To: design team
Subject: kick-off, benchtop imager for crystallization plates

Protein crystallography groups keep asking us for an automatic microscope that photographs the drops in their plates. Most have a few dozen plates and no room for a storage robot. We build to order for single laboratories and expect 60 a year.

**What it handles.** Two standard microplates at a time, 127.8 x 85.5 x 14.4 mm, 0.3 kg together, with a barcode on the short side. It must reach every well centre of the 9 mm grid, go from any drop to any other within 4 s, and return to a drop within 0.1 mm. Once loaded, it runs unattended.

**What it shows.** A whole 9 mm well in one picture, and crystals of 10 µm. Bright-field, oblique and crossed-polarised light, changed without a hand. The camera is a C-mount type with a 2/3 inch sensor on USB 3.

**Where it stands.** On a laboratory bench at room temperature, within 500 x 480 mm and 650 mm high, moving parts included and rear plugs excluded. Two people carry it, so 30 kg at most. Mains 100 to 240 V, 150 W at most, to IEC 61010-1. Drops of buffer will be spilled on it.

**Hands.** Users load plates with no door in the way. No powered axis may press on a hand with more than 100 N.

**Cost.** Parts and labour within 12,000 euros.

**Our shop.** We are a precision machine and sheet-metal shop with an optical bench. There is no budget for moulds or casting patterns, and our deburring drum takes nothing longer than 300 mm.

**Design reasoning**

**Two plates, one light path**

The outermost well centres of one plate are 99 x 63 mm apart. With the plates side by side and their short sides to the front, 96 mm between centres, the reach is 159 x 99 mm. Turning the long sides to the front looks natural for loading, but the holder grows to about 295 mm and its travel to 237 mm. That sweeps 532 mm, and the bench gives 500.

Either the microscope moves or the plates do. A moving microscope needs a lamp that follows it underneath, in line with it. I move the plates, so lamp and lens are aligned once. The stage travels 205 x 150 mm, and the side plates have open throats so that the holder can pass 20 mm beyond the left one. The frame stays 420 mm wide.

The microscope hangs from a 10 mm beam between the side plates, and the lamp sits in the base. The X rails lie behind the lamp, and the holder reaches forward over it, 5 mm above the condenser's rim. The load case is a hand leaning on the front edge with 50 N. The Y carriages stand 36 mm apart and the edge is 236 mm from the rear pair, so the front pair takes 50 x 236 / 36 = 328 N, or 164 N each; with the hand at a corner, one carriage takes about 230. The 12 mm miniature rails are rated at 2.84 kN.

Side plates, deck and beam are 10 mm 6061 plate, laser-cut, then routed or milled where something seats. A cast frame needs patterns. Steel plate would be cheap, but I estimate the aluminium frame members at 12 kg; in steel they come to 35 kg, and the machine to about 46.

**Seeing a well and a crystal**

The cost aim rules out special optics. I buy an afocal 12:1 zoom body, 0.58 to 7 times, and put a stock f 75 achromat at each end of it, so the magnification is the zoom's own. The sensor, 8.8 x 6.6 mm, then sees 15 x 11 mm at the low end. At the high end a 10 µm crystal covers 70 µm on it.

Under the lens a motorised wheel has three places: open, an f 100 achromat for 1.4 times more, and an analyser. A sprung ball centres each place, so its motor can be switched off. The motor gives 0.095 x 60/16 = 0.36 N m at the wheel before losses, and the greased ball lets go at about 0.055.

Below, five separately switched LEDs give straight or oblique light. The iris lies close to the focal plane of the f 60 condenser, so it sets the cone of light. The iris's sleeve and the polarizer's hub each turn in a thin 6805 bearing, driven by a 28 mm stepper through a 20:60 belt: 0.08 x 3 = 0.24 N m before losses. The zoom's ring gets 0.2 x 52/32 = 0.33 N m before losses, through spur gears. The friction of the bought zoom and iris has to be measured.

**An open stage that may touch a hand**

X and Y use 42 mm steppers whose shafts are 8 mm screws of 5 mm lead. At 12 turns a second that is 60 mm/s, so the longest move of 159 mm takes 2.7 s plus ramps. A 2 mm lead at the same motor speed would take 6.6 s.

At full current such a motor pushes with up to 2π x 0.42 / 0.005 = 528 N. A door would solve that, but the memo excludes one. Instead the drivers' sense resistors hold the current to 0.247 A of 1.7, which leaves 0.061 N m. That is 77 N without any friction and about 51 N with slippery threads. The moving mass is roughly 2 kg and needs 1 N at 0.5 m/s²; whether the rest covers the rotor's own inertia and the wipers' drag is to be tested.

Z has a 1 mm lead, which holds the column without a brake. At 0.225 A its motor would push with about 101 N at a thread friction of 0.1, and a finger under the nut would also bear the column's 20 N: 121 N, too much. So larger sense resistors hold it to 0.15 A, which leaves 0.037 N m, or 101 x 0.15 / 0.225 = 67 N. The column only rests on the nut, and two long pins keep the nut from turning. Downward, only the 20 N bear on a finger or a plate under the column; with the nut bolted to it, 87 N would. Upward, 47 N remain. The nut itself still comes down with 67 N, and as the column rests on it, a finger that reaches under it bears 87 N.

Encoders on all three motors let the controller halt an axis that lags, which unattended running needs anyway. They resolve 5 mm / 4000 = 1.25 µm on X and Y.

Each nest is 0.7 mm larger than the plate. Two acetal fingers press the plate into one corner with about 2 N each, so it always lies in the same place. A gate in each nest's front wall lets the barcode scanner see the label.

**Spills above, mains below**

Everything that carries mains lies on the floor under a bent sheet baffle. Its roof stops what drips through the deck, and its side slots are 2 mm wide, narrower than the 2.4 mm wires. The inlet sits on a tab of the floor, so its wiring stays put when the rear cover comes off. Cable ports in the open deck have bushes whose flanges form a rim.

Three flat cables feed the stage through a rolling bend of 15 mm radius. The column's cables roll on 24 mm, and the camera's hangs in a loop of its own.

**Making sixty a year**

Brackets are milled from block and most light-path parts are turned; all of these are anodised black. The base and bridge covers are 2 mm 5052 with large rolled bends. At 420 mm they don't fit the drum, so their edges are brushed, as are those of side plates, deck, beam and all else over 300 mm. The scanner's cradle and lid are printed PETG, since no mould would pay.

Where two pins locate a bracket, one stands in a hole and the other in a slot, so no pitch has to agree between two parts. The front X riser is pushed against pins, and the rear one is tightened last, after the saddle has been run from end to end.

The stage is built on the deck and the column on the beam. Both go onto the left side plate in a fixture, the right one closes the frame, and only then are the screws tightened. The base and bridge covers, the scanner and the camera follow. The floor slides in from the rear with supply and controller, and the rear cover closes the frame behind it; for service the floor comes out the same way. The lamp's hood slides off to the front and bares both belts. A knob on the Z screw raises the column without power.

**Against the memo**

- Every well centre: met, with at least 3.5 mm of travel to spare in Y and 7.5 in X.
- 0.3 kg of plates: met; the leaning hand is the harder case.
- 4 s between drops: met on paper, 2.7 s plus ramps; the weak motors' ramps and the settling are to be tested.
- Return within 0.1 mm: to be tested.
- Barcode: to be tested on real labels.
- Whole well: met on paper for a round one, 11 mm on the short side; for a square one the camera has to be turned square to the plate. The corners' brightness is to be tested.
- 10 µm crystals: to be tested.
- Three kinds of light without a hand: met. Analyser and extra objective share the wheel, so they can't be used together.
- C-mount and USB 3: met.
- Bench space: met, 442 x 419 x 586 mm with the stage at its extremes, of 500 x 480 x 650.
- 30 kg: met, 23 kg.
- 150 W: to be measured at the inlet. Mains voltage: met, the supply takes 100 to 240 V.
- IEC 61010-1 and spills: to be tested. The rails have only their wipers as seals, and salty buffer rusts their bearing steel, so they must become stainless or get covers.
- 100 N: met on X and Y even without friction, and on the small drives, whose belts and gears pull with less than 20 N. The Z column meets it downward. Upward, at 67 - 20 = 47 N, and for a finger between the Z nut and the motor plate, at 67 + 20 = 87 N, it is met on paper while thread friction is 0.1 or more, which is to be tested. Before release, the push under the nut and the lift on dry threads must be measured.
- Unattended running: to be tested.
- 12,000 euros: not costed; parts and shop hours have to be priced. Stock optics, stepper screws and the absence of moulds and patterns serve it.

Some weak spots stay open. There is no emergency button; the switch at the rear inlet cuts motors and lamp. Only the controller keeps the holder more than 25 mm from the end of the left throat; if it fails, 2 mm remain. The risk assessment has to settle, before release, whether a front button and a guard at the throat must be added. Each thin lamp bearing takes its belt's pull off-centre, so its tilt has to be worked out. A plate taller than 19 mm would meet the wheel's shroud at the column's lower stop, whose nuts must then be set higher.

design.py (build123d, millimetres) builds the pieces and their assembly, and ends with product, the parts list, where each made piece names the folder of its shop programs. Its other words: bodies: what moves as one, the first standing still; joins: how the copies of a body hold; joints: a tree, each at 0 in the pose drawn; stops: copies that meet at the end of a range; couples: gears, screws, belts and cables; followers: pushed along until they touch; cables: drawn only; order: each copy with the way it comes from, and how far; show: about six seconds of the product at work; carries: the load of its use; yearly: how many are made in a year; spec: the ratings, loads, sizes and flows of such a product; drives: what moves each axis; tools: tool points with their payload; unit: two parts of one bought reducer or screw. Part 1 of 4:

FILE: design.py
"""Benchtop crystallization plate imager: an XY stage for two microplates under a zoom microscope with an objective wheel."""

import math
from collections import namedtuple

from build123d import *


# ---------------------------------------------------------------- body
WIDTH, DEPTH, HEIGHT = 420, 371, 586
PLATE = 10  # side plates, deck and beam
SKIN = 2  # covers and floor
BREAK = 0.5  # lead-ins and broken edges
EDGE_BREAK = 0.3  # the cut edges of plates and covers, where a hand meets them; not drawn
HALF = WIDTH / 2
INNER = HALF - PLATE
EDGE_X = HALF - PLATE / 2  # the covers' screws go into the side plates' edges
BOTTOM = 18
BASE_TOP, BASE_R, BASE_BACK = 168, 30, 92
BRIDGE_Y, BRIDGE_TOP, BRIDGE_R, BRIDGE_BACK = 25, 436, 35, 170
LIP_Z, LIP_R, LIP_ANGLE, LIP_FLAT = 297, 18, 80, 6  # the bridge cover curls under
LIP_NOTCH_X, LIP_NOTCH = -115, 5  # the lip is cut back where the wheel's motor and shelf pass
OPENING = ((-90, 366), (-72, 73), (90, 351))  # left edge and step, upper edges, right edge and step
OPENING_BACK = 125
BACK_ARCS = ((150, 75), (700, 15))  # radius and angle of the side plate's back
THROAT_Y, THROAT_TOP = 222, 240
THROAT_NOSE = ((254, 227), (274, 205), (271, 182), (246, 169))  # sunk round end of the throat
SUNK = 2
HAND_HOLE = (((104, 349), (99, 358), (104, 367)), ((150, 385), (198, 385)), ((234, 364), (248, 328)), ((246, 323), (240, 321)))
PANEL_T, PANEL_Y, PANEL_RISE = SUNK, 64, 27
PANEL_ARCS = ((40, 72), (280, 34), (60, 74))
PANEL_WINDOW = (180, 62, 182, 36)  # y, z, length, height; the vent panel laps it all round
VENTS, VENT_Y, VENT_Z, VENT_PITCH, VENT_W, VENT_H = 6, 230, 63, 14, 6, 28
SPARE_HOLES = ((42, 391), (66, 389), (42, 316), (66, 316))
SIDE_SLOT, SIDE_SLOT_SIZE = (188, 147), (21, 7.5)  # as narrow as the laser cuts it in this plate
DOWEL_D, DOWEL_L = 4, 20
PIN_D, PIN_L, PIN_OUT, PIN_PRESS = 3, 10, 4, 0.01  # locating pins
SLOT_PLAY, SLOT_FLOAT = 0.05, 1  # the second pin of each pair stands in a slot, so much wider and longer than itself
TIE_D, TIES = 14, ((201, 420), (275, 370))
BAR_W, BAR_H, BAR_Z = 40, 16, 20  # foot bars
FLOOR_Z = BAR_Z + BAR_H
REAR_Y, REAR_TOP, REAR_LIP = 331, 236, 12
REAR_VENT, REAR_VENTS, REAR_VENT_PITCH, REAR_VENT_Z = (30, 8), (8, 4), (40, 17), 140  # staggered slots behind the stage
BAR_YS = (SKIN + BAR_W / 2, REAR_Y - BAR_W / 2)
FOOT_X, FOOT_D, FOOT_STUD = 160, 30, 14
DECK_TOP = 116
DECK_Z = DECK_TOP - PLATE
BEAM_Y, BEAM_Z, BEAM_TOP = 85, 298, 433
HARNESS, HARNESS_D, HARNESS_Y, HARNESS_Z, LANE = (178, 306), 26, 113, 312, 6  # the bridge's cables run along the beam and the right side
HARNESS_LOW, HARNESS_SHIFT, DECK_CLIP_X = 94, 34, 52  # under the deck they pass over the mains baffle, swing forward, and hang in a holder
SMALL_PORT, PORT, BUSH_WALL = 14, 20, 1  # each cable port is lined with a bush; on the open deck its flange is a rim against spills
DECK_PORTS = {"x motor": (139, 166, PORT), "y": (68, 292, PORT), "x home": (75, 220, SMALL_PORT), "plate": (-181, 96, SMALL_PORT), "scanner": (98, 45, SMALL_PORT),
              "iris": (3, 24, SMALL_PORT), "polarizer": (3, 66, SMALL_PORT)}  # x, y, d
BEAM_PORTS = {"zoom": (108, 408), "wheel": (-172, 322), "z motor": (72, 319), "z home": (-104, 408)}
RIBBON, RIBBON_W, GRIP_W, GRIP_T, GRIP_OFF, GRIP_LIFT = 1, 6, 10, 1.2, 17, 6  # the stage's three flat cables, and the clips at both ends of their loop
CLIP_SIZE, CLIP_WALL = (32, 24, 10), 1.5  # cable holders
BAND_W, BAND_T, BAND_REACH, MAINS_BAND, LOOP_BAND = 8, 1, 9, 4.7, 6  # P-clips: the band, from the cables to the screw, and the two bores
DECK_DOWEL_YS, BEAM_DOWEL_ZS = (75, 290), (310, 395)
INLET_AT, INLET_CUT, INLET_PITCH, TAB_PITCH = (140, 66), (47.5, 27.5), 40, 14  # IEC 60320 C14
INLET_FLANGE, INLET_T, INLET_BODY, INLET_TABS = (51.5, 48), 3, (46.5, 26.5, 24), 8
BOOT_ZS, BOOT_WALL, BOOT_GRIP = (-8, -42), 2, 1.5  # it is stretched so far over the inlet's body, and covers its tabs
FAN_AT, FAN_SIZE, FAN_T, FAN_PITCH = (55, 72), 40, 10, 32
COUPLER_AT, COUPLER_CUT, COUPLER_PITCH = (0, 94), (16, 10), 28  # USB 3 feed-through
USB_AT, USB_CUT = (0, 51), (14, 13)  # USB B
SUPPLY_AT, SUPPLY_SIZE, SUPPLY_HOLES, TERMINAL_PITCH, TERMINAL_Z = (130, 120), (97, 159, 30), (77, 117), 9.5, 16
# All that carries mains lies on the floor, under the baffle: a roof against what drips or drops through the deck, and a wall toward the low-voltage wiring and the side vents.
BAFFLE_X, BAFFLE_Y, BAFFLE_H, BAFFLE_FOOT, BAFFLE_SCREW_YS = (79, 181), (28, 328), 44, 12, (70, 260)  # inside
BAFFLE_VENT, BAFFLE_VENT_PITCH, BAFFLE_VENTS = (24, 2), 6, ((120, 22), (276, 13))  # narrower than a wire; the middle and count of each row
GROMMET_AT, GROMMET_HOLE, MAINS_CLIP_YS = (216, 57), 12, (228, 258)  # the 24 V leads leave by the grommet
EARTH_AT, BOND_AT, DECK_EARTH_AT = (126, 246), (51, 306), (51, 232)  # their seats are left bare
STUD_L, NUT_M4_H, WASHER_T, LUG_T, LUG_REACH, LUG_BARREL = 16, 3.2, 0.8, 0.75, 11, 3.3
FLOOR_NUT_X, FLOOR_LIFT = 130, 3  # the floor, with inlet, supply and controller, is lifted and drawn out at the rear
CLINCH, CLINCH_SHANK = {3: (4.2, 6.3, 1.5), 4: (5.4, 7.9, 2)}, 0.9  # clinch nuts: hole, diameter and height
FLOOR_Y, FLOOR_TAB_H, STANDOFF_HOLE = (SKIN + 0.5, REAR_Y - 0.5), 56, 4.2  # a tab, bent up from its rear edge, carries the inlet and shuts the baffle
BOARD_AT, BOARD_SIZE, BOARD_T, BOARD_LIFT = (-75, 259), (230, 140), 1.6, 8
BOARD_HOLES = tuple((x, y) for x in (-109, 0, 109) for y in (-64, 64))
AXES = ("iris", "polarizer", "x", "y", "z", "zoom", "wheel")
DRIVER_PITCH, HOME_PITCH, ENCODER_PITCH, SENSOR_ROW, MOTOR_ROW = 24, 12, 14, 62, 46
SOCKETS = {  # keyed sockets on the controller, from its middle: two rows along its rear edge, plugged and unplugged with the tray in place
    **{f"{axis} motor": (-84 + k * DRIVER_PITCH, MOTOR_ROW) for k, axis in enumerate(AXES)},
    **{f"{axis} home": (-96 + k * HOME_PITCH, SENSOR_ROW) for k, axis in enumerate(("plate", *AXES))},
    **{f"{axis} encoder": ((k + 1) * ENCODER_PITCH, SENSOR_ROW) for k, axis in enumerate("xyz")},
    "scanner": (56, SENSOR_ROW), "fan": (95, SENSOR_ROW), "lamp": (-102, MOTOR_ROW), "power": (96, MOTOR_ROW)}
LAMP_SOCKET = (0, 33)  # on the lamp board

# ---------------------------------------------------------------- bought units
RAIL_W, RAIL_H, RAIL_PITCH, RAIL_GRIP = 12, 8, 25, 3.5  # miniature profile rail 12
CAR_H, CAR_GAP, CAR_W, CAR_L, CAR_BLOCK, CAR_HOLES, CAR_THREAD = 13, 3, 27, 34.7, 21.7, (15, 20), 4
Motor = namedtuple("Motor", "side length cap corner pitch thread deep shaft")
MOTOR_42 = Motor(42.3, 40, 8, 4.5, 31, 3, 4.5, 0)  # NEMA 17
MOTOR_35 = Motor(35, 46, 11, 4, 26, 3, 4.5, 24)  # NEMA 14
MOTOR_28 = Motor(28, 40, 7, 2.5, 23, 2.5, 3.5, 20)  # NEMA 11
MOTOR_28_LONG = MOTOR_28._replace(length=45)
PILOT_D, PILOT_H, SHAFT_D, SHAFT_FLAT = 22, 2, 5, 2
ENCODER_D, ENCODER_H = 30, 10
SCREW_D, STAGE_LEAD, FOCUS_LEAD, JOURNAL_L = 8, 5, 1, 6.5
NUT_D, NUT_T, NUT_BARREL, NUT_L, NUT_PITCH = 22, 3.5, 10.2, 15, 16
BUMPER_D, BUMPER_H = 10, 6
END_BEARING, SMALL_BEARING, THIN_BEARING = (5, 16, 5), (8, 16, 5), (25, 37, 7)  # 625, 688 and 6805: bore, outside, width
RING_PRESS, SHAFT_PRESS, SLIP = 0.012, 0.006, 0.02  # seats of the outer rings, N7, and of the inner rings, k5; what slides on
SMALL_SEAT, THIN_SEAT = SMALL_BEARING[1] - RING_PRESS, THIN_BEARING[1] - RING_PRESS
END_SUNK, END_FLOAT = 2, 0.5  # an end bearing lies so deep in its plate, and its screw slides so far each way in it, between shoulder and circlip
CIRCLIP_GROOVE, CIRCLIP_SLOT, CIRCLIP_T, CIRCLIP_BACK = 4.8, 0.7, 0.6, 1.1  # DIN 471, 5 x 0.6: the groove's diameter and width, the ring's thickness and width
CIRCLIP_LUG, CIRCLIP_GAP, CIRCLIP_HOLE = (1.7, 2.5), 0.8, 1
BELT_PITCH, BELT_W, BELT_LAND, BELT_BACK, BELT_TOOTH = 2, 6, 0.25, 0.4, 0.7  # GT2
PULLEY_HUB, PULLEY_L, PULLEY_MID, PULLEY_SET = 7, 16, 11.5, 3.5
TAKE_UP = 1.5  # the motors' shelves slide so far each way, to tension the belts
SWITCH_PITCH, SWITCH_BASE = 19, 2.5
EYE_FLANGE, EYE_H, EYE_W, EYE_PITCH, EYE_NOSE, EYE_GAP = (7, 17), 5, 8, 10, 12.5, 1  # Hall switch; its nose reaches so far from its two screws
MAGNET_D, MAGNET_T, MAGNET_IN = 3, 2, 2.5  # the home mark of each turning axis, so far from its hub's end
PLATE_EYE, PLATE_EYE_PITCH = (19, 8, 6), 12  # reflective sensor that looks up
POST_AF, POST_STUD = 5.5, 6
LENS_D, CONDENSER_T, COLLECTOR_T, LENS_RIM, GLASS_T = 25, 4.7, 14, 1.8, 2
LENS_SEAT = LENS_D + 0.2
Doublet = namedtuple("Doublet", "d thick upper lower")  # with the radii of its outer faces; the flatter one is toward the focus
FRONT_LENS, OBJECTIVE, BACK_FOCUS = Doublet(LENS_D, 7.8, 38.5, 156), Doublet(20, 5, 52, 210), 70.4  # f 75 and f 100; from the first one's flatter face to its focus
TUBE_LENS = FRONT_LENS._replace(upper=FRONT_LENS.lower, lower=FRONT_LENS.upper)
SOCKET_W, SOCKET_H, SOCKET_DEEP, SOCKET_Z, SOCKET_OUT = 12, 4, 4, 3.5, 5  # a motor's keyed socket, from its back; the zoom motor's stands out

# ---------------------------------------------------------------- stage
BRACKET = 8  # saddle, motor plates, lugs and clamps
X_AT, X_RANGE = 35, (-125, 80)  # the holder's middle; at the right end the left plate's barcode is in the scanner's sweep
Y_AT, Y_RANGE = 142, (-8, 142)
RISER_W, RISER_H, RISER_YS, RISER_PITCH, SHOULDER = 16, 40, (188, 250), 110, 2
X_RAIL_Z = DECK_TOP + RISER_H
X_RAIL_L, X_RAIL_AT, X_CAR_X = 300, -27, 20
PLUG_GAP, PLUG_SILL = (124, 168), 12  # a notch in the risers bares the X motor's sockets
X_SCREW_Y, X_SCREW_Z, X_PLATE_W, X_PLATE_TOP, X_PLATE_CORNER = sum(RISER_YS) / 2, 137.5, 42, 163, 9
X_MOTOR_X = X_RANGE[1] + BRACKET / 2 + BUMPER_H + BRACKET
X_END_X = X_RANGE[0] - BRACKET / 2 - BUMPER_H - BRACKET
X_LUG_W, X_LUG_Z = 29, 129
BUMPER_OFF = 17  # from the screw's axis
SADDLE_Z = X_RAIL_Z + CAR_H
SADDLE_TOP = SADDLE_Z + BRACKET
SADDLE_X, SADDLE_Y = (-57, 38), (101, 328)
Y_RAIL_X, Y_RAIL_L, Y_CAR_YS = 20, 225, (128, 164)
Y_RAIL_AT = sum(SADDLE_Y) / 2
Y_SCREW_X, Y_SCREW_Z, Y_PLATE_W = 62, 178, 44
Y_LUG_Y = SADDLE_Y[0] + BUMPER_H - Y_RANGE[0]
Y_MOTOR_Y = Y_RANGE[1] + Y_LUG_Y + 2 * BRACKET + BUMPER_H
X_SCREW_L, Y_SCREW_L = X_MOTOR_X - X_END_X, Y_MOTOR_Y - SADDLE_Y[0] + BRACKET
HOLDER_Z, HOLDER_T = SADDLE_TOP + CAR_H, 7
HOLDER_TOP = HOLDER_Z + HOLDER_T
HOLDER_W, HOLDER_Y, TAIL_X, TAIL_Y = 210, (-72, 78), (-47, 36), 178
NEST, NEST_X, NEST_DEEP, WINDOW = (86.2, 128.5), 48, 4, (78, 120)  # ANSI/SLAS microplate, 85.5 x 127.8; adapters for other plates are left out
NEST_RELIEF, NEST_RELIEF_IN, POCKET_R = 7, 2.3, 3.1
NEST_LEAD, NEST_GATE = 0.8, 56  # lead-in of the rim; the scanner's beam passes through the gate in the front wall
SPRING_L, SPRING_T, SPRING_PAD, SPRING_FINGER, SPRING_OFF, SPRING_HOLES = 50, 2, 8, 4, 6.5, (0, 8)  # they bear on the lowest standard flange, 2.4 high
NOSE_R, NOSE_REACH, NOSE_H, NOSE_RAMP = 4, 1.5, 6, 30  # at the rim the ramp stands out 0.35, half the plate's play
VANE_EDGES, VANE_T, VANE_HEAD, VANE_REACH, VANE_Y, VANE_POST = (-8, 4), 1, 3.5, 10, 150, 10  # its trailing and its leading edge, from its screw
X_HOME = X_RANGE[1] - 5.5  # the beam is dark from X 70.5 to 82.5, and so right up to the stop, as are those of Y and Z

# ---------------------------------------------------------------- illuminator, scanner and plate sensor
AXIS_X, AXIS_Y = -38, 45  # the optical axis
HOOD_X, HOOD_Y, HOOD_Z, HOOD_TOP, HOOD_T, HOOD_R = (-137, 19), (-8, 90), 122, 179, 3, 9
WALL_XS = (HOOD_X[0], HOOD_X[1] - BRACKET)
MOUNT_D, MOUNT_T, MOUNT_RIM, MOUNT_H, MOUNT_SPIGOT, MOUNT_PCD, CONDENSER_Z = 60, 3, 44, 6, 44, 52, -1
HUB_BORE, HUB_RIM, HUB_RIM_H, POLARIZER_D = 20, 28, 1.5, 22
POLARIZER_POST, POLARIZER_POSTS, POLARIZER_LOBE = 50, ((9, -32), (38, 0), (9, 32)), 6
# The collector, f 16, images the LEDs one to one in the iris; the iris lies in the focal plane of the condenser, f 60, and so sets the cone of light.
LAMP_D, LAMP_DROP, LAMP_FLANGE, LAMP_FLANGE_T, LAMP_PCD, LAMP_BORE = 40, 61, 56, 4, 48, 23
LAMP_LENS_Z, LAMP_POST, LAMP_POST_PCD, LAMP_BOARD = -41.5, 5, 32, (44, 62)
IRIS_D, IRIS_H, IRIS_RING_H, LEVER_D, LEVER_R = 30, 5, 2, 1.6, 18.5
HOUSING_SPIGOT, HOUSING_SEAT, HOUSING_BORE, IRIS_BEARING_Z, HOUSING_LIP, SKIRT_D = 42, 2, 38, 6.5, 1, 36
HOUSING_TOP = IRIS_BEARING_Z + THIN_BEARING[2] + HOUSING_LIP
LAMP_TEETH, LAMP_BELT, LAMP_FAN, LAMP_SHELF_POST, SHELF_T = (60, 20), 100, 20, 18, 3
RING_HUB, SHELF_Z = 35, DECK_TOP + LAMP_SHELF_POST
SHELF_POSTS = ((-76, -18), (-76, 18), (-33, -31), (-33, 31))
IRIS_BELT_Z, POLARIZER_BELT_Z = 142.5, 154  # a belt, 1.35 thick, passes through the 2.5 between the two big pulleys
IRIS_EYE_ANGLE, POLARIZER_EYE_ANGLE, IRIS_EYE_POST = -28, 28, 15  # home sensors
LID_X, LID_Y, LID_Z, LID_WALL, LID_R = (21, 108), (-25, 28), (128, 177), 2.5, 6
LID_CUT, LID_REACH = (39, 92, -12), 51  # nothing of the lid lies further from its hinge, so it swings 2 under the holder
LOUVRES, LOUVRE_AT, LOUVRE, LOUVRE_PITCH, LOUVRE_ANGLE = 3, (-7, 161), (24, 2.4), 5.5, 40
HINGE_Y, HINGE_Z, HINGE_D, HINGE_L, HINGE_PLAY, KNUCKLE, LID_SWING = -15, 137, 3, 12, 0.5, 8, 60
SCANNER_X, SCANNER_FOOT, SCANNER_TILT, SCANNER_SIZE, SCANNER_PITCH = 66, (-4, 143), 30, (44, 38, 20), 32
SCANNER_YAW = 10  # its sweep covers x 2 to 92 at the plates' front, and no label mirrors the beam back
CRADLE_Y = (4, 30)
SENSOR_POSTS, SENSOR_AT, SENSOR_LIFT, SENSOR_T = ((-194, 38), (-194, 68), (-168, 56)), (-176, 28), 6, 3
COVER_POSTS = ((45, 51), (185, 51))
COVER_POST = BASE_TOP - SKIN - DECK_TOP

# ---------------------------------------------------------------- column; x and y from the optical axis
Z_RANGE = (-34, 1)
SEAT = 1  # the Z rails lie in the beam
Z_RAIL_X, Z_RAIL_L, Z_RAIL_AT, Z_CAR_ZS = 16, 150, 354, (334, 395)
TONGUE_W, TONGUE_Z = 52, 278
SLIDE_W, SLIDE_T, SLIDE_TOP = 60, 6, 421
SLIDE_Y = BEAM_Y + SEAT - CAR_H - SLIDE_T - AXIS_Y
Z_SCREW, Z_SCREW_L, Z_MOTOR_Z, Z_STOP_X, Z_STOP_L = (68, 13), 89, 343, 39, 85
Z_VANE_Z = 408
KNOB_D, KNOB_H = 16, 8  # on the Z screw, to wind the column up without power
GUIDE_L, GUIDE_HOLE, ARM_END = 40, 3.2, 92  # the column only rests on the Z nut, which two long pins keep from turning
# On each side of the column two cables go from a clip on it, round a bend that rolls half as far as Z, to a clip on the beam.
ROLL_R, ROLL_SPAN, ROLL_RUN = 24, 50, 37  # the bend's radius, the legs' distance, and the straight length that Z takes up
WHEEL_CLIP_Z, WHEEL_CLIP_POST, BEAM_CLIP_POSTS, BEAM_CLIP_ZS = 350, 50, (20, 30), (345, 389)
LOW_CLAMP_Z, HIGH_CLAMP_Z, SLIT, PINCH_X, CLAMP_PITCH = 370, 412, 3, -25, 32
CLAMP_X, CLAMP_Y, CLAMP_PINS = (-31, 27), -23, 44
ZOOM_D, ZOOM_NOSE, ZOOM_BORE, ZOOM_ZS, ZOOM_RINGS = 38, 30, 22, (345, 355, 432, 452), 41
ZOOM_COLLAR = 0.8  # the lens stands on this collar, on the lower tube
ADAPTER_THREAD, ADAPTER_PITCH, ADAPTER_D, ADAPTER_STEP, ADAPTER_TOP = 32, 0.75, 35, 467, 501
ADAPTER_NOSE, RELIEF, RELIEF_W = 6, 1.4, 1.5  # the threads end in a relief groove
NECK_D, NECK_Z, THUMB_Z, THUMB_L, THUMB_ANGLES = 27, 472, 490, 12, (19, 139, 259)
NECK_ROOM = 2  # the coupler slides so far each way, and is locked where the image stays sharp through the zoom's range
LOCK_Z, LOCK_L = 478, 8
C_MOUNT, C_PITCH, C_LENGTH, C_SENSOR = 25.4, 25.4 / 32, 4, 17.526  # C-mount, 1 inch x 32
CAMERA_Z, CAMERA_SIZE, CAMERA_TURN, PLUG_H = 508, (44, 29, 58), -52, 18
MODULE, GEAR_TEETH, PINION_TEETH, GEAR_Z, GEAR_W, GEAR_HUB_H, GEAR_HUB, PINION_HUB, BACKLASH = 1, 52, 32, 357, 6, 6.5, 46, 20, 0.1
GEAR_BORE = ZOOM_D + 0.04
ZOOM_MOTOR_Y = -MODULE * (GEAR_TEETH + PINION_TEETH) / 2
ZOOM_EYE_ANGLE, ZOOM_MAGNET_ANGLE, ZOOM_SWING = -35, 37, 75
TUBE_D, TUBE_FOOT, TUBE_FOOT_H, TUBE_BORE, TUBE_FLANGE, TUBE_FLANGE_T, TUBE_PCD = 36, 41, 8, 23, 53, 2.5, 47
TUBE_FLAT = SLIDE_Y - 0.5  # the flange clears the slide
PORT_COVER, PORT_COVER_Z, PORT_COVER_ANGLE, PORT_SCREW_Z = (3, 16, 21), 332, -40, 8  # on the lower tube
SIGHT_D, SIGHT_Z = 6, 349  # under it, a hole that bares the zoom's nose
# The front lens sends the light of its focus on in parallel, the afocal zoom passes it so, and the tube lens images it on the sensor, 0.58 to 7 times as large.
# That focus lies at z 220.6 with the column at the top, over the hanging drops of a 24-well plate. It is on a drop at z 200 with Z at -21; with the wheel's objective under it, 1.4 times as large, at -30.
TUBE_SPIGOT, TUBE_SPIGOT_H, FRONT_LENS_Z = 29, 1.5, 297
TURRET_Z, TURRET_T, SHROUD_H, SHROUD_FLOOR = 262, 6, 16, 1.5
TURRET_TOP = TURRET_Z + TURRET_T
WHEEL_OFF, WHEEL_ANGLE, TURRET_R, TUBE_LOBE, MOTOR_LOBE = 39, 220, 54, 33, 22
WHEEL_D, WHEEL_T, WHEEL_Z, PLACES = 102, 5, 256, 3
WHEEL_CLEAR, WHEEL_SEAT = 18, 3.5  # its places: open, objective, analyser
BOSS_D, BOSS_H, SPINDLE_D, SPINDLE_HEAD, SPINDLE_HEAD_T, SPINDLE_PCD, SPINDLE_TOP = 24, 8, 10, 24, 2, 17, 293
WHEEL_TEETH, WHEEL_BELT, WHEEL_MOTOR_ANGLE, WHEEL_BELT_Z = (60, 16), 85, 111, 281.5
WHEEL_POSTS, WHEEL_POST, WHEEL_HUB, WHEEL_EYE_ANGLE = ((-18, -4), (0, 18.5)), 20, 22, 201
SHROUD_SCREWS = ((24, 8), (-21, 30), (-56, 27))
DETENT_R, DETENT_ANGLE, BALL_D, DIMPLE, DIMPLE_ANGLE, DETENT_GAP = 24, 280, 2.5, 1.1, 120, 0.15  # greased, it lets go at 0.055 N m, dry at 0.1
DIMPLE_DEEP = DIMPLE / math.tan(math.radians(DIMPLE_ANGLE / 2))

# ---------------------------------------------------------------- places
UP, DOWN, RIGHT, LEFT, BACK, FRONT = (0, 0, 1), (0, 0, -1), (1, 0, 0), (-1, 0, 0), (0, 1, 0), (0, -1, 0)
ON, UNDER, CORNER = (Align.CENTER, Align.CENTER, Align.MIN), (Align.CENTER, Align.CENTER, Align.MAX), (Align.MIN,) * 3
SIDES = (-1, 1)


def polar(radius, angle, centre=(0, 0)):
    return centre[0] + radius * math.cos(math.radians(angle)), centre[1] + radius * math.sin(math.radians(angle))


def circle_of(pitch_d, count, start=0):
    return [polar(pitch_d / 2, start + 360 * k / count) for k in range(count)]


def grid(a, b, centre=(0, 0)):
    return [(centre[0] + i * a / 2, centre[1] + j * b / 2) for i in SIDES for j in SIDES]


def along_rail(length):
    count = int((length - 10) // RAIL_PITCH) + 1
    return [(k - (count - 1) / 2) * RAIL_PITCH for k in range(count)]


def facing(point, z, x=None):
    return Plane(origin=point, z_dir=z, x_dir=x).location


def pitch_r(teeth):
    return teeth * BELT_PITCH / (2 * math.pi)


def eye_at(hub, angle, centre=(0, 0)):
    return polar(hub / 2 + EYE_GAP + EYE_NOSE, angle, centre)


def sag(radius, d):
    return radius - math.sqrt(radius**2 - d**2 / 4)


def belt_span(pulleys, teeth):
    """Distance of the two axes for an endless belt of so many teeth."""
    big, small = map(pitch_r, pulleys)
    span = teeth * BELT_PITCH / 4
    for _ in range(9):
        slant = math.asin((big - small) / span)
        span = (teeth * BELT_PITCH - big * (math.pi + 2 * slant) - small * (math.pi - 2 * slant)) / (2 * math.cos(slant))
    return span


def meshed(pulleys, teeth):
    """Angles from the line of centres at which a tooth of the belt lies in each pulley: sideways on the small one, at the back of the big one."""
    arc = teeth % 2 * BELT_PITCH / 2
    return 180, math.degrees(arc / pitch_r(pulleys[1])) + 360 / pulleys[1] * (pulleys[1] // 4)


HUB = polar(WHEEL_OFF, WHEEL_ANGLE)
WHEEL_MOTOR = polar(belt_span(WHEEL_TEETH, WHEEL_BELT), WHEEL_MOTOR_ANGLE, HUB)
IRIS_ANGLE, POLARIZER_ANGLE = 180 + LAMP_FAN, 180 - LAMP_FAN
IRIS_MOTOR, POLARIZER_MOTOR = (polar(belt_span(LAMP_TEETH, LAMP_BELT), a) for a in (IRIS_ANGLE, POLARIZER_ANGLE))
ZOOM_EYE, WHEEL_EYE, DETENT = eye_at(GEAR_HUB, ZOOM_EYE_ANGLE), eye_at(WHEEL_HUB, WHEEL_EYE_ANGLE, HUB), polar(DETENT_R, DETENT_ANGLE, HUB)

HERE, STAGE, NESTS, OPTIC = Pos(), Pos(X_AT, 0, 0), Pos(X_AT, Y_AT, 0), Pos(AXIS_X, AXIS_Y, 0)
SIDE, DECK, BEAM, FLOOR, REAR = Pos(INNER, 0, 0), Pos(0, 0, DECK_Z), Pos(0, BEAM_Y, BEAM_Z), Pos(0, 0, FLOOR_Z), Pos(0, REAR_Y, 0)
BARS = [Pos(0, y, BAR_Z) for y in BAR_YS]
TIE_BARS = [facing((0, y, z), RIGHT) for y, z in TIES]
RISERS = [Pos(0, y, DECK_TOP) for y in RISER_YS]
BOARD, SUPPLY = Pos(*BOARD_AT, FLOOR_Z + BOARD_LIFT), Pos(*SUPPLY_AT, FLOOR_Z + SKIN)
BAFFLE = facing((sum(BAFFLE_X) / 2, sum(BAFFLE_Y) / 2, FLOOR_Z + SKIN), UP, FRONT)
GROMMET = facing((BAFFLE_X[0] - SKIN, *GROMMET_AT), LEFT)
MAINS_CLIPS = [facing((SUPPLY_AT[0] + 2.5 * TERMINAL_PITCH, y, FLOOR_Z + BOARD_LIFT), UP, RIGHT) for y in MAINS_CLIP_YS]
STANDOFFS = [seat * Pos(0, 0, -BOARD_LIFT) for seat in (*[BOARD * Pos(*at) for at in BOARD_HOLES], *[clip * Pos(BAND_REACH, 0) for clip in MAINS_CLIPS])]
X_MOTOR, X_END, X_LUG = (Pos(x, X_SCREW_Y, X_SCREW_Z) for x in (X_MOTOR_X, X_END_X, X_AT))
SADDLE, HOLDER = STAGE * Pos(0, 0, SADDLE_Z), NESTS * Pos(0, 0, HOLDER_Z)
Y_MOTOR, Y_END, Y_LUG = (STAGE * Pos(Y_SCREW_X, y, Y_SCREW_Z) for y in (Y_MOTOR_Y, SADDLE_Y[0], Y_AT + Y_LUG_Y))
X_RAILS = [Pos(X_RAIL_AT, y, X_RAIL_Z) for y in RISER_YS]
X_CARS = [STAGE * Pos(s * X_CAR_X, y, X_RAIL_Z) for y in RISER_YS for s in SIDES]
Y_RAILS = [STAGE * facing((s * Y_RAIL_X, Y_RAIL_AT, SADDLE_TOP), UP, BACK) for s in SIDES]
Y_CARS = [NESTS * facing((s * Y_RAIL_X, y, SADDLE_TOP), UP, BACK) for s in SIDES for y in Y_CAR_YS]
Z_RAILS = [facing((AXIS_X + s * Z_RAIL_X, BEAM_Y + SEAT, Z_RAIL_AT), FRONT, UP) for s in SIDES]
Z_CARS = [facing((AXIS_X + s * Z_RAIL_X, BEAM_Y + SEAT, z), FRONT, UP) for s in SIDES for z in Z_CAR_ZS]
X_DRIVE, Y_DRIVE = X_MOTOR * facing((0, 0, 0), LEFT, UP), Y_MOTOR * facing((0, 0, 0), FRONT, RIGHT)
Z_BRACKET = OPTIC * Pos(*Z_SCREW, Z_MOTOR_Z)
Z_DRIVE, KNOB = Z_BRACKET * Rot(0, 0, 90), Z_BRACKET * Pos(0, 0, Z_SCREW_L - JOURNAL_L)
X_NUT, Y_NUT = X_LUG * facing((BRACKET / 2, 0, 0), LEFT, BACK), Y_LUG * facing((0, BRACKET, 0), FRONT, RIGHT)
BUMPERS = [X_MOTOR * facing((-BRACKET, 0, BUMPER_OFF), LEFT), X_END * facing((BRACKET, 0, BUMPER_OFF), RIGHT),
           Y_MOTOR * facing((BUMPER_OFF, -BRACKET, 0), FRONT), Y_END * facing((BUMPER_OFF, 0, 0), BACK)]
END_BEARINGS = [X_END * facing((END_SUNK, 0, 0), RIGHT), Y_END * facing((0, END_SUNK - BRACKET, 0), BACK)]
CIRCLIPS = [seat * Pos(0, 0, -END_FLOAT - CIRCLIP_T) for seat in END_BEARINGS]
SMALL_BEARINGS = [OPTIC * Pos(*HUB, TURRET_TOP + BOSS_H - k * SMALL_BEARING[2]) for k in (2, 1)]
Z_NUT, Z_STOP = OPTIC * Pos(*Z_SCREW, HIGH_CLAMP_Z), OPTIC * Pos(Z_STOP_X, Z_SCREW[1], 0)
# On the stop rod: its lock nut, and two pairs of nuts that set the column's lowest and highest place.
STOP_NUTS = [Z_STOP * Pos(0, 0, z) for z in (Z_MOTOR_Z + BRACKET, *[HIGH_CLAMP_Z + Z_RANGE[0] - k * NUT_M4_H for k in (2, 1)],
                                             *[HIGH_CLAMP_Z + BRACKET + Z_RANGE[1] + k * NUT_M4_H for k in (0, 1)])]
SPRING_X, SPRING_Y = NEST_X + NEST[0] / 2 + SPRING_OFF, NEST[1] / 2 + SPRING_OFF
SPRINGS = [NESTS * Pos(x, y, HOLDER_TOP - NEST_DEEP) * Rot(0, 0, turn) for x, y, turn in (
    (-SPRING_X, -SPRING_L, 90), (SPRING_X, SPRING_L, -90), (-NEST_X - SPRING_L, SPRING_Y, 0), (NEST_X - SPRING_L, SPRING_Y, 0))]
X_VANE = facing((X_AT, X_SCREW_Y - X_LUG_W / 2, X_LUG_Z + VANE_HEAD), FRONT, DOWN)
Y_VANE = NESTS * facing((TAIL_X[0], VANE_Y, HOLDER_Z + HOLDER_T / 2), LEFT, DOWN)
Z_VANE = OPTIC * facing((-SLIDE_W / 2 - VANE_POST, SLIDE_Y + SLIDE_T / 2, Z_VANE_Z), LEFT, BACK)
X_SWITCH = Pos(X_HOME, X_SCREW_Y - (X_LUG_W + VANE_T) / 2, DECK_TOP)
Y_SWITCH = NESTS * facing((TAIL_X[0] - VANE_T / 2, VANE_Y, SADDLE_TOP), UP, BACK)
Z_SWITCH = facing((AXIS_X - (SLIDE_W + VANE_T) / 2 - VANE_POST, BEAM_Y, Z_VANE_Z), FRONT, UP)
WALLS = [Pos(x, 0, DECK_TOP) for x in WALL_XS]
HOOD, LAMP, SHELF = OPTIC * Pos(0, 0, HOOD_TOP), OPTIC * Pos(0, 0, DECK_TOP), OPTIC * Pos(0, 0, SHELF_Z)
LED_BOARD = LAMP * Pos(0, 0, -LAMP_DROP - LAMP_POST - BOARD_T)
IRIS, POLARIZER_PLATE, HOOD_BACK = LAMP * Pos(0, 0, LAMP_FLANGE_T - IRIS_H), LAMP * Pos(0, 0, POLARIZER_POST), Pos(0, HOOD_Y[1], DECK_TOP)
POLARIZER = POLARIZER_PLATE * Pos(0, 0, BRACKET - THIN_BEARING[2])
THIN_BEARINGS = [LAMP * Pos(0, 0, IRIS_BEARING_Z), POLARIZER]
LAMP_MOTORS = [SHELF * Pos(*at) * Rot(0, 0, -90) for at in (IRIS_MOTOR, POLARIZER_MOTOR)]  # both sockets face left, under the deck
HINGE = Pos(0, HINGE_Y, HINGE_Z)
SCANNER = Pos(SCANNER_X, *SCANNER_FOOT) * Rot(SCANNER_TILT, 0, 0) * Pos(0, SCANNER_SIZE[1] / 2, 0) * Rot(0, 0, SCANNER_YAW)
SENSOR_PLATE = Pos(*SENSOR_AT, BASE_TOP + SENSOR_LIFT)
SLIDE, TURRET, TUBE = OPTIC * Pos(0, SLIDE_Y, TURRET_TOP), OPTIC * Pos(0, 0, TURRET_Z), OPTIC * Pos(0, 0, TURRET_TOP)
LOW_CLAMP, HIGH_CLAMP, ZOOM = (OPTIC * Pos(0, 0, z) for z in (LOW_CLAMP_Z, HIGH_CLAMP_Z, ZOOM_ZS[0]))
ADAPTER, NECK, GEAR = (OPTIC * Pos(0, 0, z) for z in (ZOOM_ZS[3], NECK_Z, GEAR_Z))
TUBE_LENS_Z = round(CAMERA_Z + C_SENSOR - BACK_FOCUS - sag(TUBE_LENS.upper, ZOOM_BORE), 1)  # its seat in the adapter
TUBE_COVER = OPTIC * Pos(0, 0, PORT_COVER_Z) * Rot(0, 0, PORT_COVER_ANGLE)
CAMERA = OPTIC * Pos(0, 0, CAMERA_Z) * Rot(0, 0, CAMERA_TURN)
ZOOM_MOTOR = OPTIC * facing((0, ZOOM_MOTOR_Y, LOW_CLAMP_Z + BRACKET), DOWN, FRONT)
PINION = OPTIC * Pos(0, ZOOM_MOTOR_Y, GEAR_Z) * Rot(0, 0, 180 / PINION_TEETH)
WHEEL = OPTIC * Pos(*HUB, WHEEL_Z) * Rot(0, 0, WHEEL_ANGLE - 180)
WHEEL_SEATS = [WHEEL * Pos(*at, WHEEL_SEAT) for at in circle_of(2 * WHEEL_OFF, PLACES)]
WHEEL_SHELF = OPTIC * Pos(*WHEEL_MOTOR, TURRET_TOP + WHEEL_POST)
WHEEL_DRIVE = WHEEL_SHELF * facing((0, 0, SHELF_T), DOWN, BACK)
THUMBS = [OPTIC * facing((*polar(NECK_D / 2 + THUMB_L, a), THUMB_Z), (*polar(1, a), 0)) for a in THUMB_ANGLES]
LOCK = OPTIC * facing((*polar(NECK_D / 2 + LOCK_L, THUMB_ANGLES[2]), LOCK_Z), (*polar(1, THUMB_ANGLES[2]), 0))
IRIS_EYE, POLARIZER_EYE = eye_at(RING_HUB, IRIS_EYE_ANGLE), eye_at(RING_HUB, POLARIZER_EYE_ANGLE)
IRIS_EYE_AT = LAMP * Pos(*IRIS_EYE, IRIS_EYE_POST) * Rot(0, 0, IRIS_EYE_ANGLE + 180)
POLARIZER_EYE_AT = POLARIZER_PLATE * Pos(*POLARIZER_EYE) * Rot(0, 0, POLARIZER_EYE_ANGLE + 180) * Rot(180, 0, 0)
WHEEL_EYE_AT = OPTIC * Pos(*WHEEL_EYE, TURRET_TOP + WHEEL_POST) * Rot(0, 0, WHEEL_EYE_ANGLE + 180)
ZOOM_EYE_AT = LOW_CLAMP * Pos(*ZOOM_EYE) * Rot(0, 0, ZOOM_EYE_ANGLE + 180) * Rot(180, 0, 0)
PLATE_EYE_AT = SENSOR_PLATE * Pos(0, 0, SENSOR_T) * Rot(0, 0, 20)  # it looks up through the left nest; the scanner finds a plate in either
CLIP_SPACER = Y_MOTOR * facing((-Y_PLATE_W / 2, -BRACKET / 2, -Y_PLATE_W / 2), DOWN, FRONT)
GRIPS = [CLIP_SPACER * Pos(-GRIP_OFF, 0, GRIP_LIFT), facing((DECK_PORTS["y"][0] - 24, DECK_PORTS["y"][1], DECK_TOP), UP, FRONT)]
LOOP_YS = [BEAM_Y - post - BAND_T - LOOP_BAND / 2 for post in BEAM_CLIP_POSTS]  # the wheel's loop, and the zoom's
COLUMN_CLIPS = [facing((AXIS_X - SLIDE_W / 2 - WHEEL_CLIP_POST, LOOP_YS[0], WHEEL_CLIP_Z), LEFT, BACK), facing((AXIS_X + ARM_END, LOOP_YS[1], HIGH_CLAMP_Z + BRACKET / 2), RIGHT, BACK)]
BEAM_CLIPS = [facing((clip.position.X + s * (BAND_T + LOOP_BAND / 2 + ROLL_SPAN), BEAM_Y - post, z), FRONT, (s, 0, 0))
              for clip, s, post, z in zip(COLUMN_CLIPS, SIDES, BEAM_CLIP_POSTS, BEAM_CLIP_ZS)]

# A belt stage: the belt's place, the big pulley's and the small one's; a pulley's origin is its hub's end.
Belt = namedtuple("Belt", "belt big small")


def belt_stage(centre, angle, z, pulleys, teeth, big_hub, small_hub, clocked=0):
    """clocked: the teeth by which the big pulley is set on, to bring its magnet to the home sensor."""
    belt = OPTIC * Pos(*centre, z) * Rot(0, 0, angle)
    wheels = [belt * Pos(x, 0, 0) * Rot(0, 0, turn) * Rot(180 * (hub == UP), 0, 0) * Pos(0, 0, -PULLEY_MID)
              for x, turn, hub in zip((0, belt_span(pulleys, teeth)), meshed(pulleys, teeth), (big_hub, small_hub))]
    return Belt(belt, wheels[0] * Rot(0, 0, clocked * 360 / pulleys[0]), wheels[1])


def shaft_for(motor, wheel):
    """The motor's shaft, turned so that its flat faces the wheel's set screw."""
    return facing(motor.position, motor.z_axis.direction, wheel.x_axis.direction)


IRIS_STAGE = belt_stage((0, 0), IRIS_ANGLE, IRIS_BELT_Z, LAMP_TEETH, LAMP_BELT, DOWN, UP)
POLARIZER_STAGE = belt_stage((0, 0), POLARIZER_ANGLE, POLARIZER_BELT_Z, LAMP_TEETH, LAMP_BELT, UP, DOWN, 7)
WHEEL_STAGE = belt_stage(HUB, WHEEL_MOTOR_ANGLE, WHEEL_BELT_Z, WHEEL_TEETH, WHEEL_BELT, UP, DOWN, 30)


def magnet_seat(hub, angle=-90, z=MAGNET_IN):
    return facing((*polar(hub / 2 - MAGNET_T, angle), z), (*polar(1, angle), 0))


GEAR_MAGNET = magnet_seat(GEAR_HUB, ZOOM_MAGNET_ANGLE, GEAR_W + GEAR_HUB_H - MAGNET_IN)
MAGNETS = [IRIS_STAGE.big * magnet_seat(RING_HUB), POLARIZER_STAGE.big * magnet_seat(RING_HUB), GEAR * GEAR_MAGNET, WHEEL_STAGE.big * magnet_seat(WHEEL_HUB)]

# ---------------------------------------------------------------- screws
PITCH = {2.5: 0.45, 3: 0.5, 4: 0.7, 5: 0.8, 8: 1.25}
CLEAR = {2.5: 2.9, 3: 3.4, 4: 4.5, 5: 5.5}
HEAD = {2.5: 4.5, 3: 5.5, 4: 7, 5: 8.5}
STANDARD = {"Cap screw": "ISO4762", "Button screw": "ISO7380", "Flat screw": "ISO10642", "Set screw": "ISO4026"}
CAP, BUTTON, FLAT, SET, POST = *STANDARD, "Standoff"
Row = namedtuple("Row", "piece kind d length grip body seats names")
ROWS = []


def row(kind, d, length, grip, out, points, on=(HERE,), body="frame", both=False):
    """A row of like screws. points: where the heads bear, on each of the places; out: from the work toward the head; both: also at the other side."""
    seats = [place * facing(p, out) for place in ([on] if isinstance(on, Location) else on) for p in points]
    seats += [facing((-x, y, z), (-out[0], *out[1:])) for x, y, z in points if both]
    piece = f"{kind} M{d}x{length}"
    before = sum(len(r.seats) for r in ROWS if r.piece == piece)
    ROWS.append(Row(piece, kind, d, length, grip, body, seats, [f"{piece}-{before + k + 1}" for k in range(len(seats))]))
    return ROWS[-1]


def at_z(points, z):
    return [(x, y, z) for x, y in points]


def side_row(points):
    return row(FLAT, 4, 20, PLATE, RIGHT, [(HALF, y, z) for y, z in points], both=True)


def rail_row(rails, length, body="frame"):
    return row(CAP, 3, 8, RAIL_GRIP, UP, [(x, 0, RAIL_GRIP) for x in along_rail(length)], rails, body)


def car_row(cars, length, grip, body):
    return row(CAP, 3, length, grip, UP, at_z(grid(*CAR_HOLES), CAR_H + grip), cars, body)


def motor_row(kind, motor, length, grip, places, body="frame"):
    return row(kind, motor.thread, length, grip, UP, at_z(grid(motor.pitch, motor.pitch), grip), places, body)


def nut_row(nut, body):
    return row(CAP, 3, 12, BRACKET, UP, [(s * NUT_PITCH / 2, 0, BRACKET) for s in SIDES], nut, body)


def switch_row(switch, body="frame"):
    return row(BUTTON, 3, 8, SWITCH_BASE, UP, [(s * SWITCH_PITCH / 2, 0, SWITCH_BASE) for s in SIDES], switch, body)


def eye_row(eyes, body="frame"):
    return row(BUTTON, 3, 10, EYE_H, UP, [(0, s * EYE_PITCH / 2, EYE_H) for s in SIDES], eyes, body)


def eye_posts(eye, length, body="frame"):
    return row(POST, 3, length, 0, UP, [(0, s * EYE_PITCH / 2, -length) for s in SIDES], eye, body)


def vane_row(vane, body):
    return row(BUTTON, 3, 6, VANE_T, UP, [(0, 0, VANE_T)], vane, body)


def band_row(clips, body="frame"):
    return row(BUTTON, 3, 8, 2 * BAND_T, UP, [(BAND_REACH, 0, 2 * BAND_T)], clips, body)


def band_post(clip, length, body="frame"):
    return row(POST, 3, length, 0, UP, [(BAND_REACH, 0, -length)], clip, body)


def set_row(hub, reach, length, z, body):
    """A set screw along the hub's x, put in with thread lock; its tip bears at that distance from the axis."""
    return row(SET, 3, length, 0, RIGHT, [(reach + length, 0, z)], hub, body)


SINK = 3.2  # depth of a counterbore for M3
BAR_SCREWS = side_row([(y + dy, BAR_Z + BAR_H / 2) for y in BAR_YS for dy in (-1, 13)])
DECK_SCREWS = side_row([(y, DECK_Z + PLATE / 2) for y in (42, 108, 178, 248)])
RISER_END_SCREWS = side_row([(y, DECK_TOP + 14) for y in RISER_YS])
BEAM_SCREWS = side_row([(BEAM_Y + PLATE / 2, z) for z in (326, 378, 412)])
TIE_SCREWS = side_row(TIES)
SPARE_SCREWS = side_row([(28, 97)])  # a spare fixing point
PANEL_SCREWS = row(BUTTON, 3, 8, PANEL_T, RIGHT, [(HALF, y, z) for y, z in ((73, 30), (178, 90), (288, 30))], both=True)
BASE_FRONT_SCREWS = row(BUTTON, 3, 8, SKIN, FRONT, [(EDGE_X, 0, 26), (EDGE_X, 0, 109)], both=True)
BASE_BAR_SCREWS = row(BUTTON, 3, 8, SKIN, FRONT, [(70, 0, 26)], both=True)
BASE_POSTS = row(POST, 3, COVER_POST, 0, UP, at_z(COVER_POSTS + SENSOR_POSTS, DECK_TOP))
BASE_TOP_SCREWS = row(BUTTON, 3, 6, SKIN, UP, at_z(COVER_POSTS, BASE_TOP))
BRIDGE_FRONT_SCREWS = row(BUTTON, 3, 8, SKIN, FRONT, [(EDGE_X, BRIDGE_Y, z) for z in (308, 373)], both=True)
BRIDGE_TOP_SCREWS = row(BUTTON, 3, 8, SKIN, UP, [(EDGE_X, y, BRIDGE_TOP) for y in (90, 147)], both=True)
REAR_SCREWS = row(BUTTON, 3, 8, SKIN, BACK, [(x, REAR_Y + SKIN, z) for x in (-140, 0, 140) for z in (BAR_Z + BAR_H / 2, DECK_Z + PLATE / 2)])
FLOOR_SCREWS = row(FLAT, 4, 20, BAR_H, DOWN, [(s * FLOOR_NUT_X, 0, 0) for s in SIDES], BARS)
DECK_EARTH = facing((*DECK_EARTH_AT, DECK_Z), DOWN, BACK)
EARTH_SCREW = row(BUTTON, 4, 10, LUG_T + 2 * WASHER_T, UP, [(0, 0, LUG_T + 2 * WASHER_T)], DECK_EARTH)
BAFFLE_SCREWS = row(BUTTON, 3, 10, 2 * SKIN, DOWN, [(x + s * (2 * SKIN + BAFFLE_FOOT / 2), y, FLOOR_Z) for x, s in zip(BAFFLE_X, SIDES) for y in BAFFLE_SCREW_YS])
MAINS_CLIP_SCREWS = band_row(MAINS_CLIPS)
SUPPLY_SCREWS = row(BUTTON, 3, 4, SKIN, DOWN, at_z(grid(*SUPPLY_HOLES, SUPPLY_AT), FLOOR_Z))  # the supply allows 2 mm in its base
BOARD_SCREWS = row(BUTTON, 3, 6, BOARD_T, UP, at_z(BOARD_HOLES, BOARD_T), BOARD)
INLET, FAN, COUPLER = (facing((x, y, z), BACK, RIGHT) for (x, z), y in ((INLET_AT, FLOOR_Y[1]), (FAN_AT, REAR_Y), (COUPLER_AT, REAR_Y)))
INLET_SCREWS = row(BUTTON, 3, 8, INLET_T + SKIN, UP, [(0, s * INLET_PITCH / 2, INLET_T) for s in SIDES], INLET)
FAN_SCREWS = row(BUTTON, 3, 16, FAN_T + SKIN, UP, at_z(grid(FAN_PITCH, FAN_PITCH), SKIN), FAN)
COUPLER_SCREWS = row(BUTTON, 3, 6, SKIN, UP, [(s * COUPLER_PITCH / 2, 0, SKIN) for s in SIDES], COUPLER)

RISER_SCREWS = row(CAP, 5, 20, PLATE, DOWN, [(k * RISER_PITCH, 0, -PLATE) for k in (-1, 0, 1)], RISERS)
X_RAIL_SCREWS = rail_row(X_RAILS, X_RAIL_L)

X_PLATE_SCREWS = row(CAP, 4, 20, PLATE, DOWN, [(x, X_SCREW_Y + s * 7, DECK_Z) for x in (X_MOTOR_X - BRACKET / 2, X_END_X + BRACKET / 2) for s in SIDES])
X_MOTOR_SCREWS = motor_row(CAP, MOTOR_42, 12, BRACKET, X_DRIVE)
X_NUT_SCREWS = nut_row(X_NUT, "saddle")
X_CAR_SCREWS = car_row(X_CARS, 8, BRACKET - SINK, "saddle")
X_LUG_SCREWS = row(CAP, 3, 16, BRACKET, UP, [(X_AT, X_SCREW_Y + s * 9, SADDLE_TOP) for s in SIDES], body="saddle")
X_SWITCH_SCREWS, X_VANE_SCREW = switch_row(X_SWITCH), vane_row(X_VANE, "saddle")
Y_RAIL_SCREWS = rail_row(Y_RAILS, Y_RAIL_L, "saddle")
Y_PLATE_SCREWS = row(CAP, 3, 12, BRACKET - SINK, UP, [(x, Y_MOTOR_Y - BRACKET / 2, SADDLE_TOP - SINK) for x in (0, 32)], STAGE, "saddle")
# The Y bearing plate floats on its screws, and is tightened with the nut run up to it, so the bearing lies in the nut's line
Y_END_SCREWS = row(CAP, 3, 12, BRACKET - SINK, FRONT, [(x, SADDLE_Y[0] - BRACKET + SINK, SADDLE_Z + BRACKET / 2) for x in (5, 31)], STAGE, "saddle")
Y_MOTOR_SCREWS = motor_row(CAP, MOTOR_42, 12, BRACKET, Y_DRIVE, "saddle")
Y_NUT_SCREWS = nut_row(Y_NUT, "holder")
Y_CAR_SCREWS = car_row(Y_CARS, 10, HOLDER_T, "holder")
Y_LUG_SCREWS = row(CAP, 3, 12, HOLDER_T, UP, [(Y_SCREW_X + s * 16, Y_LUG_Y + BRACKET / 2, HOLDER_TOP) for s in SIDES], NESTS, "holder")
Y_SWITCH_SCREWS, Y_VANE_SCREW = switch_row(Y_SWITCH, "saddle"), vane_row(Y_VANE, "holder")
SPRING_SCREWS = row(BUTTON, 2.5, 5, SPRING_T, UP, [(x + SPRING_PAD / 2, 0, SPRING_T) for x in SPRING_HOLES], SPRINGS, "holder")
CLIP_SCREWS = [row(BUTTON, 4, length, 2 * GRIP_T + RIBBON + lift, UP, [(GRIP_OFF, 0, 2 * GRIP_T + RIBBON)], clip, body)
               for clip, length, lift, body in zip(GRIPS, (16, 10), (GRIP_LIFT, 0), ("saddle", "frame"))]

WALL_SCREWS = row(CAP, 4, 20, PLATE, DOWN, [(BRACKET / 2, y, -PLATE) for y in (18, 74)], WALLS)
HOOD_SCREWS = row(BUTTON, 3, 8, HOOD_T, UP, [(BRACKET / 2, y, HOOD_TOP - DECK_TOP) for y in (12, 37, 62)], WALLS)
HOOD_FRONT_SCREW = row(CAP, 3, 8, HOOD_T, FRONT, [(BRACKET / 2, HOOD_Y[0], 12)], WALLS[0])
HOOD_BACK_SCREWS = row(BUTTON, 3, 8, SKIN, BACK, [(BRACKET / 2, HOOD_Y[1], z) for z in (16, 42)], WALLS)
MOUNT_SCREWS = row(CAP, 3, 6, MOUNT_T, UP, at_z(circle_of(MOUNT_PCD, 4, 45), MOUNT_T), HOOD)
LAMP_SCREWS = row(CAP, 3, 20, HOUSING_TOP, UP, at_z(circle_of(LAMP_PCD, 3, 60), HOUSING_TOP), LAMP)
LED_POSTS = row(POST, 3, LAMP_POST, 0, DOWN, at_z(circle_of(LAMP_POST_PCD, 3, -90), -LAMP_DROP), LAMP)
LED_SCREWS = row(BUTTON, 3, 5, BOARD_T, DOWN, at_z(circle_of(LAMP_POST_PCD, 3, -90), 0), LED_BOARD)
LAMP_POSTS = row(POST, 3, LAMP_SHELF_POST, 0, UP, at_z(SHELF_POSTS, 0), LAMP)
SHELF_SCREWS = row(BUTTON, 3, 8, SHELF_T, UP, at_z(SHELF_POSTS, SHELF_T), SHELF)
LAMP_MOTOR_SCREWS = motor_row(BUTTON, MOTOR_28, 6, SHELF_T, LAMP_MOTORS)
POLARIZER_LEGS = row(POST, 3, POLARIZER_POST, 0, UP, at_z(POLARIZER_POSTS, 0), LAMP)
POLARIZER_SCREWS = row(FLAT, 3, 12, BRACKET, UP, at_z(POLARIZER_POSTS, BRACKET), POLARIZER_PLATE)
IRIS_EYE_POSTS = eye_posts(IRIS_EYE_AT, IRIS_EYE_POST)
IRIS_EYE_SCREWS, POLARIZER_EYE_SCREWS = eye_row(IRIS_EYE_AT), eye_row(POLARIZER_EYE_AT)
CRADLE_SCREWS = row(CAP, 4, 20, LID_Z[0] - DECK_TOP, UP, [(SCANNER_X + s * 31, sum(CRADLE_Y) / 2, LID_Z[0]) for s in SIDES])
SCANNER_SCREWS = row(BUTTON, 3, 25, SCANNER_SIZE[2], UP, [(s * SCANNER_PITCH / 2, -4, SCANNER_SIZE[2]) for s in SIDES], SCANNER)
PLATE_EYE_SCREWS = row(BUTTON, 3, 10, PLATE_EYE[2], UP, [(s * PLATE_EYE_PITCH / 2, 0, PLATE_EYE[2]) for s in SIDES], PLATE_EYE_AT)

Z_RAIL_SCREWS = rail_row(Z_RAILS, Z_RAIL_L)
Z_BRACKET_SCREWS = row(CAP, 4, 20, PLATE, BACK, [(AXIS_X + Z_SCREW[0] + dx, BEAM_Y + PLATE, Z_MOTOR_Z + BRACKET / 2) for dx in (-24, 7)])
Z_MOTOR_SCREWS = motor_row(CAP, MOTOR_42, 12, BRACKET, Z_BRACKET)
Z_SWITCH_SCREWS, Z_VANE_SCREW = switch_row(Z_SWITCH), vane_row(Z_VANE, "column")
Z_VANE_POST = row(POST, 3, VANE_POST, 0, UP, [(0, 0, -VANE_POST)], Z_VANE, "column")
SLIDE_POST = band_post(COLUMN_CLIPS[0], WHEEL_CLIP_POST, "column")
SLIDE_CLIP_SCREW, ARM_CLIP_SCREW = (band_row(clip, "column") for clip in COLUMN_CLIPS)
BEAM_POSTS, BEAM_CLIP_SCREWS = [band_post(clip, length) for clip, length in zip(BEAM_CLIPS, BEAM_CLIP_POSTS)], band_row(BEAM_CLIPS)
Z_CAR_SCREWS = car_row(Z_CARS, 6, SLIDE_T - SINK, "column")
CLAMP_SCREWS = row(CAP, 3, 8, SLIDE_T - SINK, BACK, [(s * CLAMP_PITCH / 2, SLIDE_Y + SLIDE_T - SINK, BRACKET / 2) for s in SIDES], (LOW_CLAMP, HIGH_CLAMP), "column")
PINCH_SCREWS = row(CAP, 3, 20, 12, FRONT, [(PINCH_X, -12 + SLIT / 2, BRACKET / 2)], (LOW_CLAMP, HIGH_CLAMP), "column")
ZOOM_MOTOR_SCREWS = motor_row(CAP, MOTOR_35, 8, BRACKET - SINK, ZOOM_MOTOR, "column")
ZOOM_EYE_SCREWS = eye_row(ZOOM_EYE_AT, "column")
TUBE_SCREWS = row(BUTTON, 3, 8, TUBE_FLANGE_T, UP, at_z(circle_of(TUBE_PCD, 4, 40), TUBE_FLANGE_T), TUBE, "column")
PORT_SCREW = row(BUTTON, 3, 8, PORT_COVER[0], RIGHT, [(TUBE_D / 2 + PORT_COVER[0], 0, PORT_SCREW_Z)], TUBE_COVER, "column")
TURRET_SCREWS = row(CAP, 3, 10, TURRET_T - SINK, DOWN, [(s * 5.5, SLIDE_Y + SLIDE_T / 2, SINK) for s in SIDES], TURRET, "column")
SHROUD_ROW = row(CAP, 3, 16, SHROUD_H - 5, DOWN, at_z(SHROUD_SCREWS, 5 - SHROUD_H), TURRET, "column")
TURRET_POSTS = row(POST, 3, WHEEL_POST, 0, UP, at_z([(WHEEL_MOTOR[0] + x, WHEEL_MOTOR[1] + y) for x, y in WHEEL_POSTS], 0), TUBE, "column")
WHEEL_EYE_POSTS = eye_posts(WHEEL_EYE_AT, WHEEL_POST, "column")
WHEEL_SHELF_SCREWS = row(BUTTON, 3, 8, SHELF_T, UP, at_z(WHEEL_POSTS, SHELF_T), WHEEL_SHELF, "column")
WHEEL_MOTOR_SCREWS = motor_row(BUTTON, MOTOR_28, 6, SHELF_T, WHEEL_DRIVE, "column")
WHEEL_EYE_SCREWS = eye_row(WHEEL_EYE_AT, "column")
SPINDLE_SCREWS = row(BUTTON, 3, 6, SPINDLE_HEAD_T, DOWN, at_z(circle_of(SPINDLE_PCD, 3, 60), -SPINDLE_HEAD_T), WHEEL, "wheel")  # with thread lock

GEAR_SET = set_row(GEAR, ZOOM_D / 2, 4, GEAR_W + GEAR_HUB_H / 2, "zoom ring")
PINION_SET = set_row(PINION, SHAFT_FLAT, 8, GEAR_W + GEAR_HUB_H / 2, "zoom rotor")
KNOB_SET = set_row(KNOB, END_BEARING[0] / 2, 5, PULLEY_SET, "z screw")
IRIS_SETS = [set_row(IRIS_STAGE.big, (THIN_BEARING[0] - SLIP) / 2, 5, PULLEY_SET, "iris"), set_row(IRIS_STAGE.small, SHAFT_FLAT, 5, PULLEY_SET, "iris rotor")]
POLARIZER_SETS = [set_row(POLARIZER_STAGE.big, (THIN_BEARING[0] - SLIP) / 2, 5, PULLEY_SET, "polarizer"), set_row(POLARIZER_STAGE.small, SHAFT_FLAT, 5, PULLEY_SET, "polarizer rotor")]
WHEEL_SETS = [set_row(WHEEL_STAGE.big, (SMALL_BEARING[0] - SLIP) / 2, 6, PULLEY_SET, "wheel"), set_row(WHEEL_STAGE.small, SHAFT_FLAT, 4, PULLEY_SET, "wheel rotor")]

# ---------------------------------------------------------------- locating pins
Pin, Pins = namedtuple("Pin", "piece d length"), namedtuple("Pins", "pin host out body seats names")
LOCATING_PIN, DOWEL, GUIDE_PIN = Pin("Locating pin", PIN_D, PIN_L), Pin("Dowel", DOWEL_D, DOWEL_L), Pin("Guide pin", PIN_D, GUIDE_L)
PINS = []


def pin_row(host, way, points, on=(HERE,), body="frame", out=PIN_OUT, pin=LOCATING_PIN):
    """Pins that are pressed into the host. points: on its face, from which they stand out that way."""
    seats = [place * facing(p, way) for place in ([on] if isinstance(on, Location) else on) for p in points]
    before = sum(len(r.seats) for r in PINS if r.pin == pin)
    PINS.append(Pins(pin, f"{host}-1", out, body, seats, [f"{pin.piece}-{before + k + 1}" for k in range(len(seats))]))
    return PINS[-1]
